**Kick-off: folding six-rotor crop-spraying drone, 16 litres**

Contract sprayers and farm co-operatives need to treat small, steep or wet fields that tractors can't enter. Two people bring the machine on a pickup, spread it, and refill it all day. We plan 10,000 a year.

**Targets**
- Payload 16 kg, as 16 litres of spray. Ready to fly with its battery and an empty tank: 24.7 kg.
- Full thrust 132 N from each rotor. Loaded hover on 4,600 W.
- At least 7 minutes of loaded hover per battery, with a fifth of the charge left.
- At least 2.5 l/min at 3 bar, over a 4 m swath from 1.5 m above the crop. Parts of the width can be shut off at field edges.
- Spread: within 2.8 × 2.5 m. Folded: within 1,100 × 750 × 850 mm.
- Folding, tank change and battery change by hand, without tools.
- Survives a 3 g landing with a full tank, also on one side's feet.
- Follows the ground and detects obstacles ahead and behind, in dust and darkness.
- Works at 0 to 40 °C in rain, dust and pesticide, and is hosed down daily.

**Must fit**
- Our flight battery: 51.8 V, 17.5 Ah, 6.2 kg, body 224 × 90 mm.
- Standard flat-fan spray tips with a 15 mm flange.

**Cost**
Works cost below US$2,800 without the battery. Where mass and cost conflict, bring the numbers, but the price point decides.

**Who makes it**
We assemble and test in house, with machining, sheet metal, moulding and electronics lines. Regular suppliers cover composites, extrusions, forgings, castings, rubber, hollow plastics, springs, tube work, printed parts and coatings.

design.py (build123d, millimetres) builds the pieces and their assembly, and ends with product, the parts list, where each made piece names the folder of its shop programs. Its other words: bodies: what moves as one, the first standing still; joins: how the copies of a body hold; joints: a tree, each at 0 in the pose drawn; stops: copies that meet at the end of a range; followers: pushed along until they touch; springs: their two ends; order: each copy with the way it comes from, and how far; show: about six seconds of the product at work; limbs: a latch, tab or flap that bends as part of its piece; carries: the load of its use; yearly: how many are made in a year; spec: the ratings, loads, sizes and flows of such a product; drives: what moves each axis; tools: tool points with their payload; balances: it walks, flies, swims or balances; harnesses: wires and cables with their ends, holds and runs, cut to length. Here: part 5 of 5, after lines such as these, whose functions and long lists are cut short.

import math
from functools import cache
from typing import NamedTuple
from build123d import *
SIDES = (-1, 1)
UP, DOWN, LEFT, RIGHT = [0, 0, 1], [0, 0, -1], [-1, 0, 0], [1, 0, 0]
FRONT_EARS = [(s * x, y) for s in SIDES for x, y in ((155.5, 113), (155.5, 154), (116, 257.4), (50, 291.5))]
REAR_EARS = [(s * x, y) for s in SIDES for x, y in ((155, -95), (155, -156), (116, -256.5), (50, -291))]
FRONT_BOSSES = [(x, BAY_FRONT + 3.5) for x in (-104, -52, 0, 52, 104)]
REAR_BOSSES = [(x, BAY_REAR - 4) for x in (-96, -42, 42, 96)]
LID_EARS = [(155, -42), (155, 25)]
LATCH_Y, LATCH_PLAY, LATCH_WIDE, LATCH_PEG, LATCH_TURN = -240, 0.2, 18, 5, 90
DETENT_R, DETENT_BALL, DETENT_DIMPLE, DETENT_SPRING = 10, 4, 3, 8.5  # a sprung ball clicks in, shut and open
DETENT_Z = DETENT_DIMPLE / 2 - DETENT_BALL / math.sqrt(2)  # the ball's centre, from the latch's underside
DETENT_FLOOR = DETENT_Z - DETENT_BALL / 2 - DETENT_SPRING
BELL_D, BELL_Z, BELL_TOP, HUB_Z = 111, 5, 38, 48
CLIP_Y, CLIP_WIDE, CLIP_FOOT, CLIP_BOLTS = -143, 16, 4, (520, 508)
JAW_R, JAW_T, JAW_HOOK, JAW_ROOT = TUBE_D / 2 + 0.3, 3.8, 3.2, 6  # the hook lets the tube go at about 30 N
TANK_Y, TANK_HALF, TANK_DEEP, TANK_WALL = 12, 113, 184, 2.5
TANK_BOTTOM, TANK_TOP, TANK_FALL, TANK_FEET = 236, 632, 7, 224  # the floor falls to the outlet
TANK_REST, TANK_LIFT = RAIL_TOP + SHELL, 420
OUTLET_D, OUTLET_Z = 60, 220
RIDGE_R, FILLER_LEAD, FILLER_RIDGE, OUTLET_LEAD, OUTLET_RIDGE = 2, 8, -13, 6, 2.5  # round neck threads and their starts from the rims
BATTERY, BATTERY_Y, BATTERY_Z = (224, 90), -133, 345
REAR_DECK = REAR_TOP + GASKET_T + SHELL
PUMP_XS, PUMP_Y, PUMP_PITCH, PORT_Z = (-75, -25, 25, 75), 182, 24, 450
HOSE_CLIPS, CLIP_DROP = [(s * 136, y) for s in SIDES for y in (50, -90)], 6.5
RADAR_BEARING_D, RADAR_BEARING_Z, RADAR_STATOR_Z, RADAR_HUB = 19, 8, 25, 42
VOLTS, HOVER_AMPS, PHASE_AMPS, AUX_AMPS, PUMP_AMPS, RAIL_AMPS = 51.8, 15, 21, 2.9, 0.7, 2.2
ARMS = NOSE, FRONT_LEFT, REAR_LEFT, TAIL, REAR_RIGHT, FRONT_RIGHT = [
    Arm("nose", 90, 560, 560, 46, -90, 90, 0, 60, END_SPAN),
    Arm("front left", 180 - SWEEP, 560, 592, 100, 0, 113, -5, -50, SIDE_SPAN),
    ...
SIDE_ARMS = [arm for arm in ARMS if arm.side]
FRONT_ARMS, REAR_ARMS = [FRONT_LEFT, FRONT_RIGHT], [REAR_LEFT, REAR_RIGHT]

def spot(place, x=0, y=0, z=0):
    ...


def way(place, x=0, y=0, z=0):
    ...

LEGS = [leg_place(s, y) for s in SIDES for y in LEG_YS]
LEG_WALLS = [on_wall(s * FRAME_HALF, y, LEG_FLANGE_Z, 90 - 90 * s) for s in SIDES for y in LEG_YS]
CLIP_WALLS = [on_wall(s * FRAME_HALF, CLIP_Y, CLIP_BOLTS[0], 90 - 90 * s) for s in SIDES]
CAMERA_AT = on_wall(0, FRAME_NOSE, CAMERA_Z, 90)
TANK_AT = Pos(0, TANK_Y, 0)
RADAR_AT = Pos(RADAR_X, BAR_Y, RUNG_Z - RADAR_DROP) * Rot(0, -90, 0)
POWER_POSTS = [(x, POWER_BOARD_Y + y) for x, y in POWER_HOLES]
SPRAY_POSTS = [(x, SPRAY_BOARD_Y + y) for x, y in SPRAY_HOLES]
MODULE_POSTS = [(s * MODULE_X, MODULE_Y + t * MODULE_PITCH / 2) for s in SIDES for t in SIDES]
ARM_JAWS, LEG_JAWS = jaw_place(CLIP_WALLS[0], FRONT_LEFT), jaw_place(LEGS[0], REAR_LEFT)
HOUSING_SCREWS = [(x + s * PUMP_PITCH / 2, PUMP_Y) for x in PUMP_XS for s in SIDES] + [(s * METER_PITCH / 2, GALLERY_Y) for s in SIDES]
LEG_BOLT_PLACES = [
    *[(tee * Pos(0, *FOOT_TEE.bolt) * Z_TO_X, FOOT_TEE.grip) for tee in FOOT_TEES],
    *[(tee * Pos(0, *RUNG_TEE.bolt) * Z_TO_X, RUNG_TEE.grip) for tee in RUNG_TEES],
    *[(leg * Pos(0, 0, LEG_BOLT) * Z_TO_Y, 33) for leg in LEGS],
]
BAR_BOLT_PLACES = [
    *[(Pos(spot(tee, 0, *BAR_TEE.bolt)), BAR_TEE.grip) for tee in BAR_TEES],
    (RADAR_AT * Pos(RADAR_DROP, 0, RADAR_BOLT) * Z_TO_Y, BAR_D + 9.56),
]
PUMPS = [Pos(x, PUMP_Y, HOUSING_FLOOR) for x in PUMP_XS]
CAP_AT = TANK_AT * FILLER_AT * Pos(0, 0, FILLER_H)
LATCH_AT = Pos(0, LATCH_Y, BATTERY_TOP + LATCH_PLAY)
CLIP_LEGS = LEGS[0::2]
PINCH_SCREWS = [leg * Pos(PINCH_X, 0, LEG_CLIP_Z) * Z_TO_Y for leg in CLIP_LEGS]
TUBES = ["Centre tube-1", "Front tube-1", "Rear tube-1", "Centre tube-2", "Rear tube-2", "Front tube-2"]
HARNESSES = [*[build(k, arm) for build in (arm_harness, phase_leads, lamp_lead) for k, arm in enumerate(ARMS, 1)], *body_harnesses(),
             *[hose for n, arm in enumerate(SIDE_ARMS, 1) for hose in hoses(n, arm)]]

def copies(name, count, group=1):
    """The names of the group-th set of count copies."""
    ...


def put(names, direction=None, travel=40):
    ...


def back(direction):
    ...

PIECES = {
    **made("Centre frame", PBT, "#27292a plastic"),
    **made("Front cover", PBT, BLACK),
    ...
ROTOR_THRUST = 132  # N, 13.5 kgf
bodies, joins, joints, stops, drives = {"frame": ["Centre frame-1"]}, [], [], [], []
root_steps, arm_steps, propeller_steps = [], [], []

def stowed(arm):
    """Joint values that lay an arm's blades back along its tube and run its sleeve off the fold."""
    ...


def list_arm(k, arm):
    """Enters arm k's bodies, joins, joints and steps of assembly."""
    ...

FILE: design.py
def gear_steps():
    """Each side's ladder of legs, rung and skid is built aside; the cross bar with the radar goes between them."""
    steps = [put(f"Leg nut plate-{k}", way(wall, z=1), 110) for k, wall in enumerate(LEG_WALLS, 1)]
    for n, side in enumerate(SIDES, 1):
        ks = (2 * n - 1, 2 * n)
        up = way(LEGS[ks[0] - 1], z=1)
        ladder = [put(f"Rung-{n}"), put(f"Bar tee-{n}", [0, -1, 0], 100), put(f"Rung tee-{ks[0]}", [0, 1, 0]), put(f"Rung tee-{ks[1]}", [0, -1, 0]),
                  put(copies("Leg", 2, n), up, 180), put(copies("Foot tee", 2, n), back(up), 50), put(f"Skid-{n}", [0, 1, 0], 450),
                  put(f"Skid pad-{ks[0]}", [0, -1, 0], 70), put(f"Skid pad-{ks[1]}", [0, 1, 0], 70), put(f"Leg clip-{n}", up, 90), put(copies("Leg socket", 2, n), up, 60),
                  put(f"Pinch screw-{n}", way(PINCH_SCREWS[n - 1], z=1), 25), put(f"Pinch nut-{n}", way(PINCH_SCREWS[n - 1], z=-1), 12)]
        for j in (k + row for row in (0, 4, 8) for k in ks):
            head = way(LEG_BOLT_PLACES[j - 1][0], z=1)
            ladder += [put(f"Leg bolt-{j}", head, 45), put(f"Gear nut-{j}", back(head), 12)]
        steps += [put(copies("Leg limiter", 8, n), way(LEG_WALLS[ks[0] - 1], x=1), 10), {"group": f"ladder {n}", "steps": ladder}]
        joins.extend([[f"Leg clip-{n}", f"Leg-{ks[0]}", "clamp"], *[[sleeve, "Centre frame-1", "press"] for sleeve in copies("Leg limiter", 8, n)]])
        if side > 0:
            steps += [put("Cross bar-1", [1, 0, 0], 50), put("@radar", [1, 0, 0], 320)]
        steps += [put(f"@ladder {n}", [side, 0, 0], 60), put(copies("Socket screw", 8, n), way(LEG_WALLS[ks[0] - 1], x=1), 20)]
        joins.extend([[f"Bar tee-{n}", f"Rung-{n}", "glue"], *[[f"Rung tee-{k}", f"Rung-{n}", "glue"] for k in ks],
                      *[[f"Foot tee-{k}", f"Skid-{n}", "glue"] for k in ks], *[[f"Skid pad-{k}", f"Skid-{n}", "press"] for k in ks]])
    for j, (place, _) in enumerate(BAR_BOLT_PLACES, 1):
        steps += [put(f"Bar bolt-{j}", way(place, z=1)), put(f"Gear nut-{len(LEG_BOLT_PLACES) + j}", way(place, z=-1), 12)]
    return steps


for number, each in enumerate(ARMS, 1):
    list_arm(number, each)

FILLER_WAY = way(CAP_AT, z=1)
RADAR_BEARINGS = [[f"Radar bearing outer-{k}", f"Radar bearing inner-{k}"] for k in (2, 1)]
bodies |= {
    "radar antenna": ["Radar spindle-1", "Radar rotor-1", "Rotary link rotor-1", "Radar board-1", *copies("Antenna screw", 2), *copies("Radar bearing inner", 2)],
    "tank": ["Tank-1", "Filler strainer-1"],
    "outlet": ["Outlet valve-1", "Outlet ring-1"],
    "cap": ["Tank cap-1", "Cap gasket-1", "Cap vent-1"],
    "battery": ["Battery-1"],
    "latch": ["Battery latch-1"],
    "detent": ["Detent ball-1"],
    **{f"pump {k}": [f"Pump armature-{k}"] for k in range(1, 5)},
}
joins += [
    *[[outer, "Radar base-1", "glue"] for outer, _ in RADAR_BEARINGS], *[[inner, "Radar spindle-1", "press"] for _, inner in RADAR_BEARINGS],
    ["Radar stator-1", "Radar base-1", "glue"], ["Radar rotor-1", "Radar spindle-1", "glue"], ["Rotary link stator-1", "Radar base-1", "glue"], ["Rotary link rotor-1", "Radar spindle-1", "glue"],
    ["Latch insert-1", "Rear cover-1", "press"], *[[insert, "Centre frame-1", "press"] for insert in copies("Damper insert", 4)],  # knurled and set in hot
    ["Cap gasket-1", "Tank cap-1", "press"],  # stretched over the cap's inner ring
    *[[plug, "Manifold-1", "weld"] for plug in copies("Manifold plug", 2)], ["Angle magnet-1", "Radome-1", "glue"],
    ["Level switch-1", "Suction pipe-1", "clamp"], ["Sensor grommet-1", "Centre frame-1", "press"], ["Battery socket-1", "Power board-1", "solder"],
    ["Front gasket-1", "Centre frame-1", "glue"], ["Rear gasket-1", "Centre frame-1", "glue"], *[[clip, "Centre frame-1", "glue"] for clip in copies("Hose clip", len(HOSE_CLIPS))],  # self-adhesive
]
joints += [
    {"name": "radar", "type": "hinge", "on": "frame", "moves": "radar antenna", "at": spot(RADAR_AT, z=RADAR_BEARING_Z + 5), "axis": RIGHT},
    *[{"name": f"pump {k}", "type": "hinge", "on": "frame", "moves": f"pump {k}", "at": spot(place, z=30), "axis": UP} for k, place in enumerate(PUMPS, 1)],
    {"name": "tank", "type": "slide", "on": "frame", "moves": "tank", "at": [0, TANK_Y, TANK_REST], "axis": UP, "range": [0, TANK_LIFT], "comes_out": True},
    {"name": "cap", "type": "screw", "on": "tank", "moves": "cap", "at": spot(CAP_AT), "axis": FILLER_WAY, "pitch": FILLER_LEAD, "range": [0, 900], "comes_out": True},
    {"name": "outlet", "type": "screw", "on": "tank", "moves": "outlet", "at": spot(TANK_AT, z=OUTLET_Z), "axis": DOWN, "pitch": OUTLET_LEAD, "range": [0, 3600], "comes_out": True,
     "after": {"tank": TANK_LIFT}},  # free after two turns, and then pulled straight out
    {"name": "latch", "type": "hinge", "on": "frame", "moves": "latch", "at": spot(LATCH_AT), "axis": UP, "range": [0, LATCH_TURN], "holds_by": ["Detent ball-1", "Battery latch-1"]},
    {"name": "detent", "type": "slide", "on": "frame", "moves": "detent", "at": spot(LATCH_AT, DETENT_R, 0, DETENT_Z), "axis": DOWN, "range": [0, 0.8]},
    {"name": "battery", "type": "slide", "on": "frame", "moves": "battery", "at": [0, BATTERY_Y, REAR_DECK], "axis": UP, "range": [0, 250], "comes_out": True, "after": {"latch": LATCH_TURN},
     "holds_by": "hand"},  # the hand holds it on its way; at home the latch does
]
stops += [{"joint": "battery", "at": 0, "between": ["Battery-1", "Rear cover-1"]}, {"joint": "tank", "at": 0, "between": ["Tank-1", "Left rail lid-1"]}]
stops += [{"joint": "latch", "at": angle, "between": ["Battery latch-1", "Rear cover-1"]} for angle in (0, LATCH_TURN)]
limbs, followers = [], [{"joint": "detent", "between": ["Detent ball-1", "Battery latch-1"], "toward": -1}]
for kind, places, jaws, held in (("Arm clip", CLIP_WALLS, ARM_JAWS, FRONT_ARMS), ("Leg clip", CLIP_LEGS, LEG_JAWS, REAR_ARMS)):
    centre = Pos(jaws.position)
    for clip, place, each in zip(copies(kind, 2), places, held):
        limbs.append({"name": f"{each.name} hook", "of": clip, "box": [spot(centre, -25, -CLIP_WIDE, JAW_ROOT), spot(centre, 30, CLIP_WIDE, 30)],
                      "at": spot(place * centre, -JAW_R - 1, 0, JAW_ROOT), "axis": way(place, y=-1), "range": [0, 8]})
        followers.append({"joint": f"{each.name} hook", "between": [clip, TUBES[ARMS.index(each)]], "toward": -1})
drives += [
    {"joint": "radar", "by": ["Radar stator-1", "Radar rotor-1"], "rated": 0.1, "peak": 0.25, "speed": 5400, "brake": False},
    *[{"joint": f"pump {k}", "by": [f"Pump-{k}", f"Pump armature-{k}"], "rated": 0.08, "peak": 0.2, "speed": 18000, "brake": False} for k in range(1, 5)],
]

ORDER = [
    put("Centre frame-1"), put(copies("Damper insert", 4), UP, 120), put(copies("Hose clip", len(HOSE_CLIPS)), DOWN, 15),
    put("Camera-1", way(CAMERA_AT, x=1), 60), {"put": copies("Camera screw", 2), "path": [[12 * v for v in way(CAMERA_AT, x=-1)], [0, 0, 120]]},
    *root_steps,
    *[step for n, wall in enumerate(CLIP_WALLS, 1) for step in (
        put(f"Arm clip-{n}", way(wall, x=1), 20),  # the lower bolt first, while a spanner reaches its nut from above
        *[put(f"{piece}-{j}", way(wall, x=x), travel) for j in (2 * n, 2 * n - 1) for piece, x, travel in (("Clip screw", 1, 20), ("Clip nut", -1, 10))])],
    {"group": "spindle", "steps": [put("Radar spindle-1"), put("Radar rotor-1", RIGHT), *[put(bearing, RIGHT, 20) for bearing in RADAR_BEARINGS]]},
    {"group": "radome", "steps": [put("Radome-1"), put("Angle magnet-1", RIGHT, 130)]},
    {"group": "radar", "steps": [
        put("Radar base-1"), put("Radar gland-1", RIGHT, 15), put("Scanner board-1", LEFT), put(copies("Scanner screw", 3), LEFT),
        put("Radar stator-1", LEFT), put("@spindle", LEFT, 50), put(["Rotary link stator-1", "Rotary link rotor-1"], LEFT, 80),
        put("Radar board-1", UP, 20), put(copies("Antenna screw", 2), UP, 15), put("Radar seal-1", LEFT, 130), put("@radome", LEFT, 130), put(copies("Radome screw", 4), RIGHT, 45)]},
    *gear_steps(),
    {"group": "power", "steps": [put("Power board-1"), put("Battery socket-1", UP, 10), put("Socket gasket-1", UP, 20)]},
    put("@power", UP, 100), put(["Spray board-1", "Radio module-1", "Satellite receiver-1"], UP, 120), put(copies("Board screw", len(POWER_POSTS + SPRAY_POSTS + MODULE_POSTS)), UP, 120),
    put(copies("Damper", 4), UP, 120), put("Flight board-1", UP, 110), put(copies("Damper screw", 4), UP, 110),
    *arm_steps,
    put(copies("Satellite antenna", 2), UP, 20), *[put(f"Mast screw-{n}", way(arm.mast, y=-1), 10) for n, arm in enumerate(FRONT_ARMS, 1)],
    {"group": "meter", "steps": [put("Flow meter-1"), put("Port ring-5", UP, 8), put("Pipe ring-2", DOWN, 10)]},
    {"group": "pipe", "steps": [put("Suction pipe-1"), put("Level switch-1", [0, -1, 0], 70)]},
    {"group": "seat", "steps": [put("Tank seat-1"), put("Pipe ring-1", [0, 1, 0], 10), put("@pipe", [0, 1, 0], 20), put("Seat bracket-1", DOWN, 180), put(copies("Seat screw", 2), DOWN, 15)]},
    *[{"group": f"pump {k}", "steps": [put([f"Pump-{k}", f"Pump armature-{k}"]), put(f"Port ring-{k}", [0, -1, 0], 8)]} for k in range(1, 5)],
    {"group": "pumps", "steps": [
        put("Manifold-1"), put("Manifold plug-1", LEFT, 15), put("Manifold plug-2", RIGHT, 15), put("@meter", DOWN, 20), *[put(f"@pump {k}", [0, 1, 0], 20) for k in range(1, 5)],
        put("Pump housing-1", DOWN, 130), put(copies("Pump screw", len(HOUSING_SCREWS)), DOWN, 15), put("@seat", DOWN, 30), put(copies("Bracket screw", 3), DOWN, 15)]},
    {"put": ["@pumps"], "path": [[0, 0, -15], [0, 300, 0]]}, put(copies("Housing screw", 4), DOWN, 20),
    put([*copies("Floor grommet", 4), "Sensor grommet-1", "Radar grommet-1"], UP, 130),
    put(["Front strut-1", "Rear strut-1"], UP, 60), *[put(f"Strut bolt-{n}", way(arm.wall, x=1), 28) for n, arm in enumerate(SIDE_ARMS, 1)],
    put(["Left rail lid-1", "Right rail lid-1"], UP, 80), put(["Front gasket-1", "Rear gasket-1"], UP, 60), put("Front cover-1", UP, 110),
    {"group": "rear cover", "steps": [put("Rear cover-1"), put("Latch insert-1", UP, 20)]},
    put("@rear cover", UP, 80), put(copies("Cover screw", len(FRONT_EARS + FRONT_BOSSES + REAR_EARS + REAR_BOSSES + 2 * LID_EARS)) + copies("Connector screw", 2), UP, 20),
    *propeller_steps,
    {"group": "cap", "steps": [put("Tank cap-1"), put("Cap vent-1", FILLER_WAY, 15), put("Cap gasket-1", back(FILLER_WAY), 30)]},
    {"group": "tank", "steps": [put("Tank-1"), put("Outlet valve-1", DOWN, 70) | {"lead": OUTLET_LEAD, "at": spot(TANK_AT, z=OUTLET_Z)},
                                put("Outlet ring-1", DOWN, 10), put("Filler strainer-1", FILLER_WAY, 60), put("@cap", FILLER_WAY, 30) | {"lead": FILLER_LEAD, "at": spot(CAP_AT)}]},
    put("@tank", UP, 480), put("Battery-1", UP, 360), *[put(f"{name}-1", UP, 20) for name in ("Detent spring", "Detent ball", "Battery latch", "Latch ring", "Latch screw")],
]


def running(turns):
    """Rotors, radar and pumps after so many turns of the rotors."""
    rotors = {f"{arm.name} rotor": 360 * turns * (-1) ** k for k, arm in enumerate(ARMS)}
    return rotors | {"radar": 135 * turns} | {f"pump {k}": 360 * turns for k in range(1, 5)}


STOWED = {name: value + running(8).get(name, 0) for arm in ARMS for name, value in stowed(arm).items()}
SHOW = [
    {"move": running(8), "seconds": 3.5, "steady": True},
    {"move": STOWED, "seconds": 1},
    {"move": {f"{arm.name} fold": arm.fold for arm in ARMS if arm not in FRONT_ARMS}, "seconds": 1},
    {"move": {f"{arm.name} fold": arm.fold for arm in FRONT_ARMS}, "seconds": 1},
    {"move": {f"{arm.name} fold": 0 for arm in FRONT_ARMS}, "seconds": 0.7},
    {"move": {f"{arm.name} fold": 0 for arm in ARMS}, "seconds": 0.7},
    {"move": {name: 0 for name in STOWED} | running(8), "seconds": 0.8},
]

product = {
    "name": "Folding six-rotor crop-spraying drone, 16 litres",
    "yearly": 10000,
    "pieces": PIECES,
    "bodies": bodies,
    "joins": joins,
    "joints": joints,
    "stops": stops,
    "limbs": limbs,
    "followers": followers,
    "springs": [{"copy": "Detent spring-1", "from": ["frame", spot(LATCH_AT, DETENT_R, 0, DETENT_FLOOR)], "to": ["detent", spot(LATCH_AT, DETENT_R, 0, DETENT_FLOOR + DETENT_SPRING)]}],
    "drives": drives,
    "tools": [{"on": "Tank-1", "at": [0, TANK_Y, (TANK_BOTTOM + TANK_TOP) / 2], "payload_kg": 16}],
    "balances": True,
    "harnesses": HARNESSES,
    "order": ORDER,
    "show": SHOW,
    "carries": [{"on": ["Tank-1"], "newtons": 157}],
    "spec": {
        "grams": 24700,
        "volts": VOLTS,
        "watts": 4600,
        "flows": [{"of": "water", "bar": 0.04, "in": [0, TANK_Y, OUTLET_Z - 8], "out": [PUMP_XS[0], PUMP_Y + 40, PORT_Z], "bore": 2}],  # suction side; hoses carry the rest
        "loads": [{"on": f"Motor bell-{k}", "newtons": ROTOR_THRUST, "way": way(arm.motor, z=1), "at": spot(arm.motor, z=HUB_Z)} for k, arm in enumerate(ARMS[:3], 1)],
    },
}
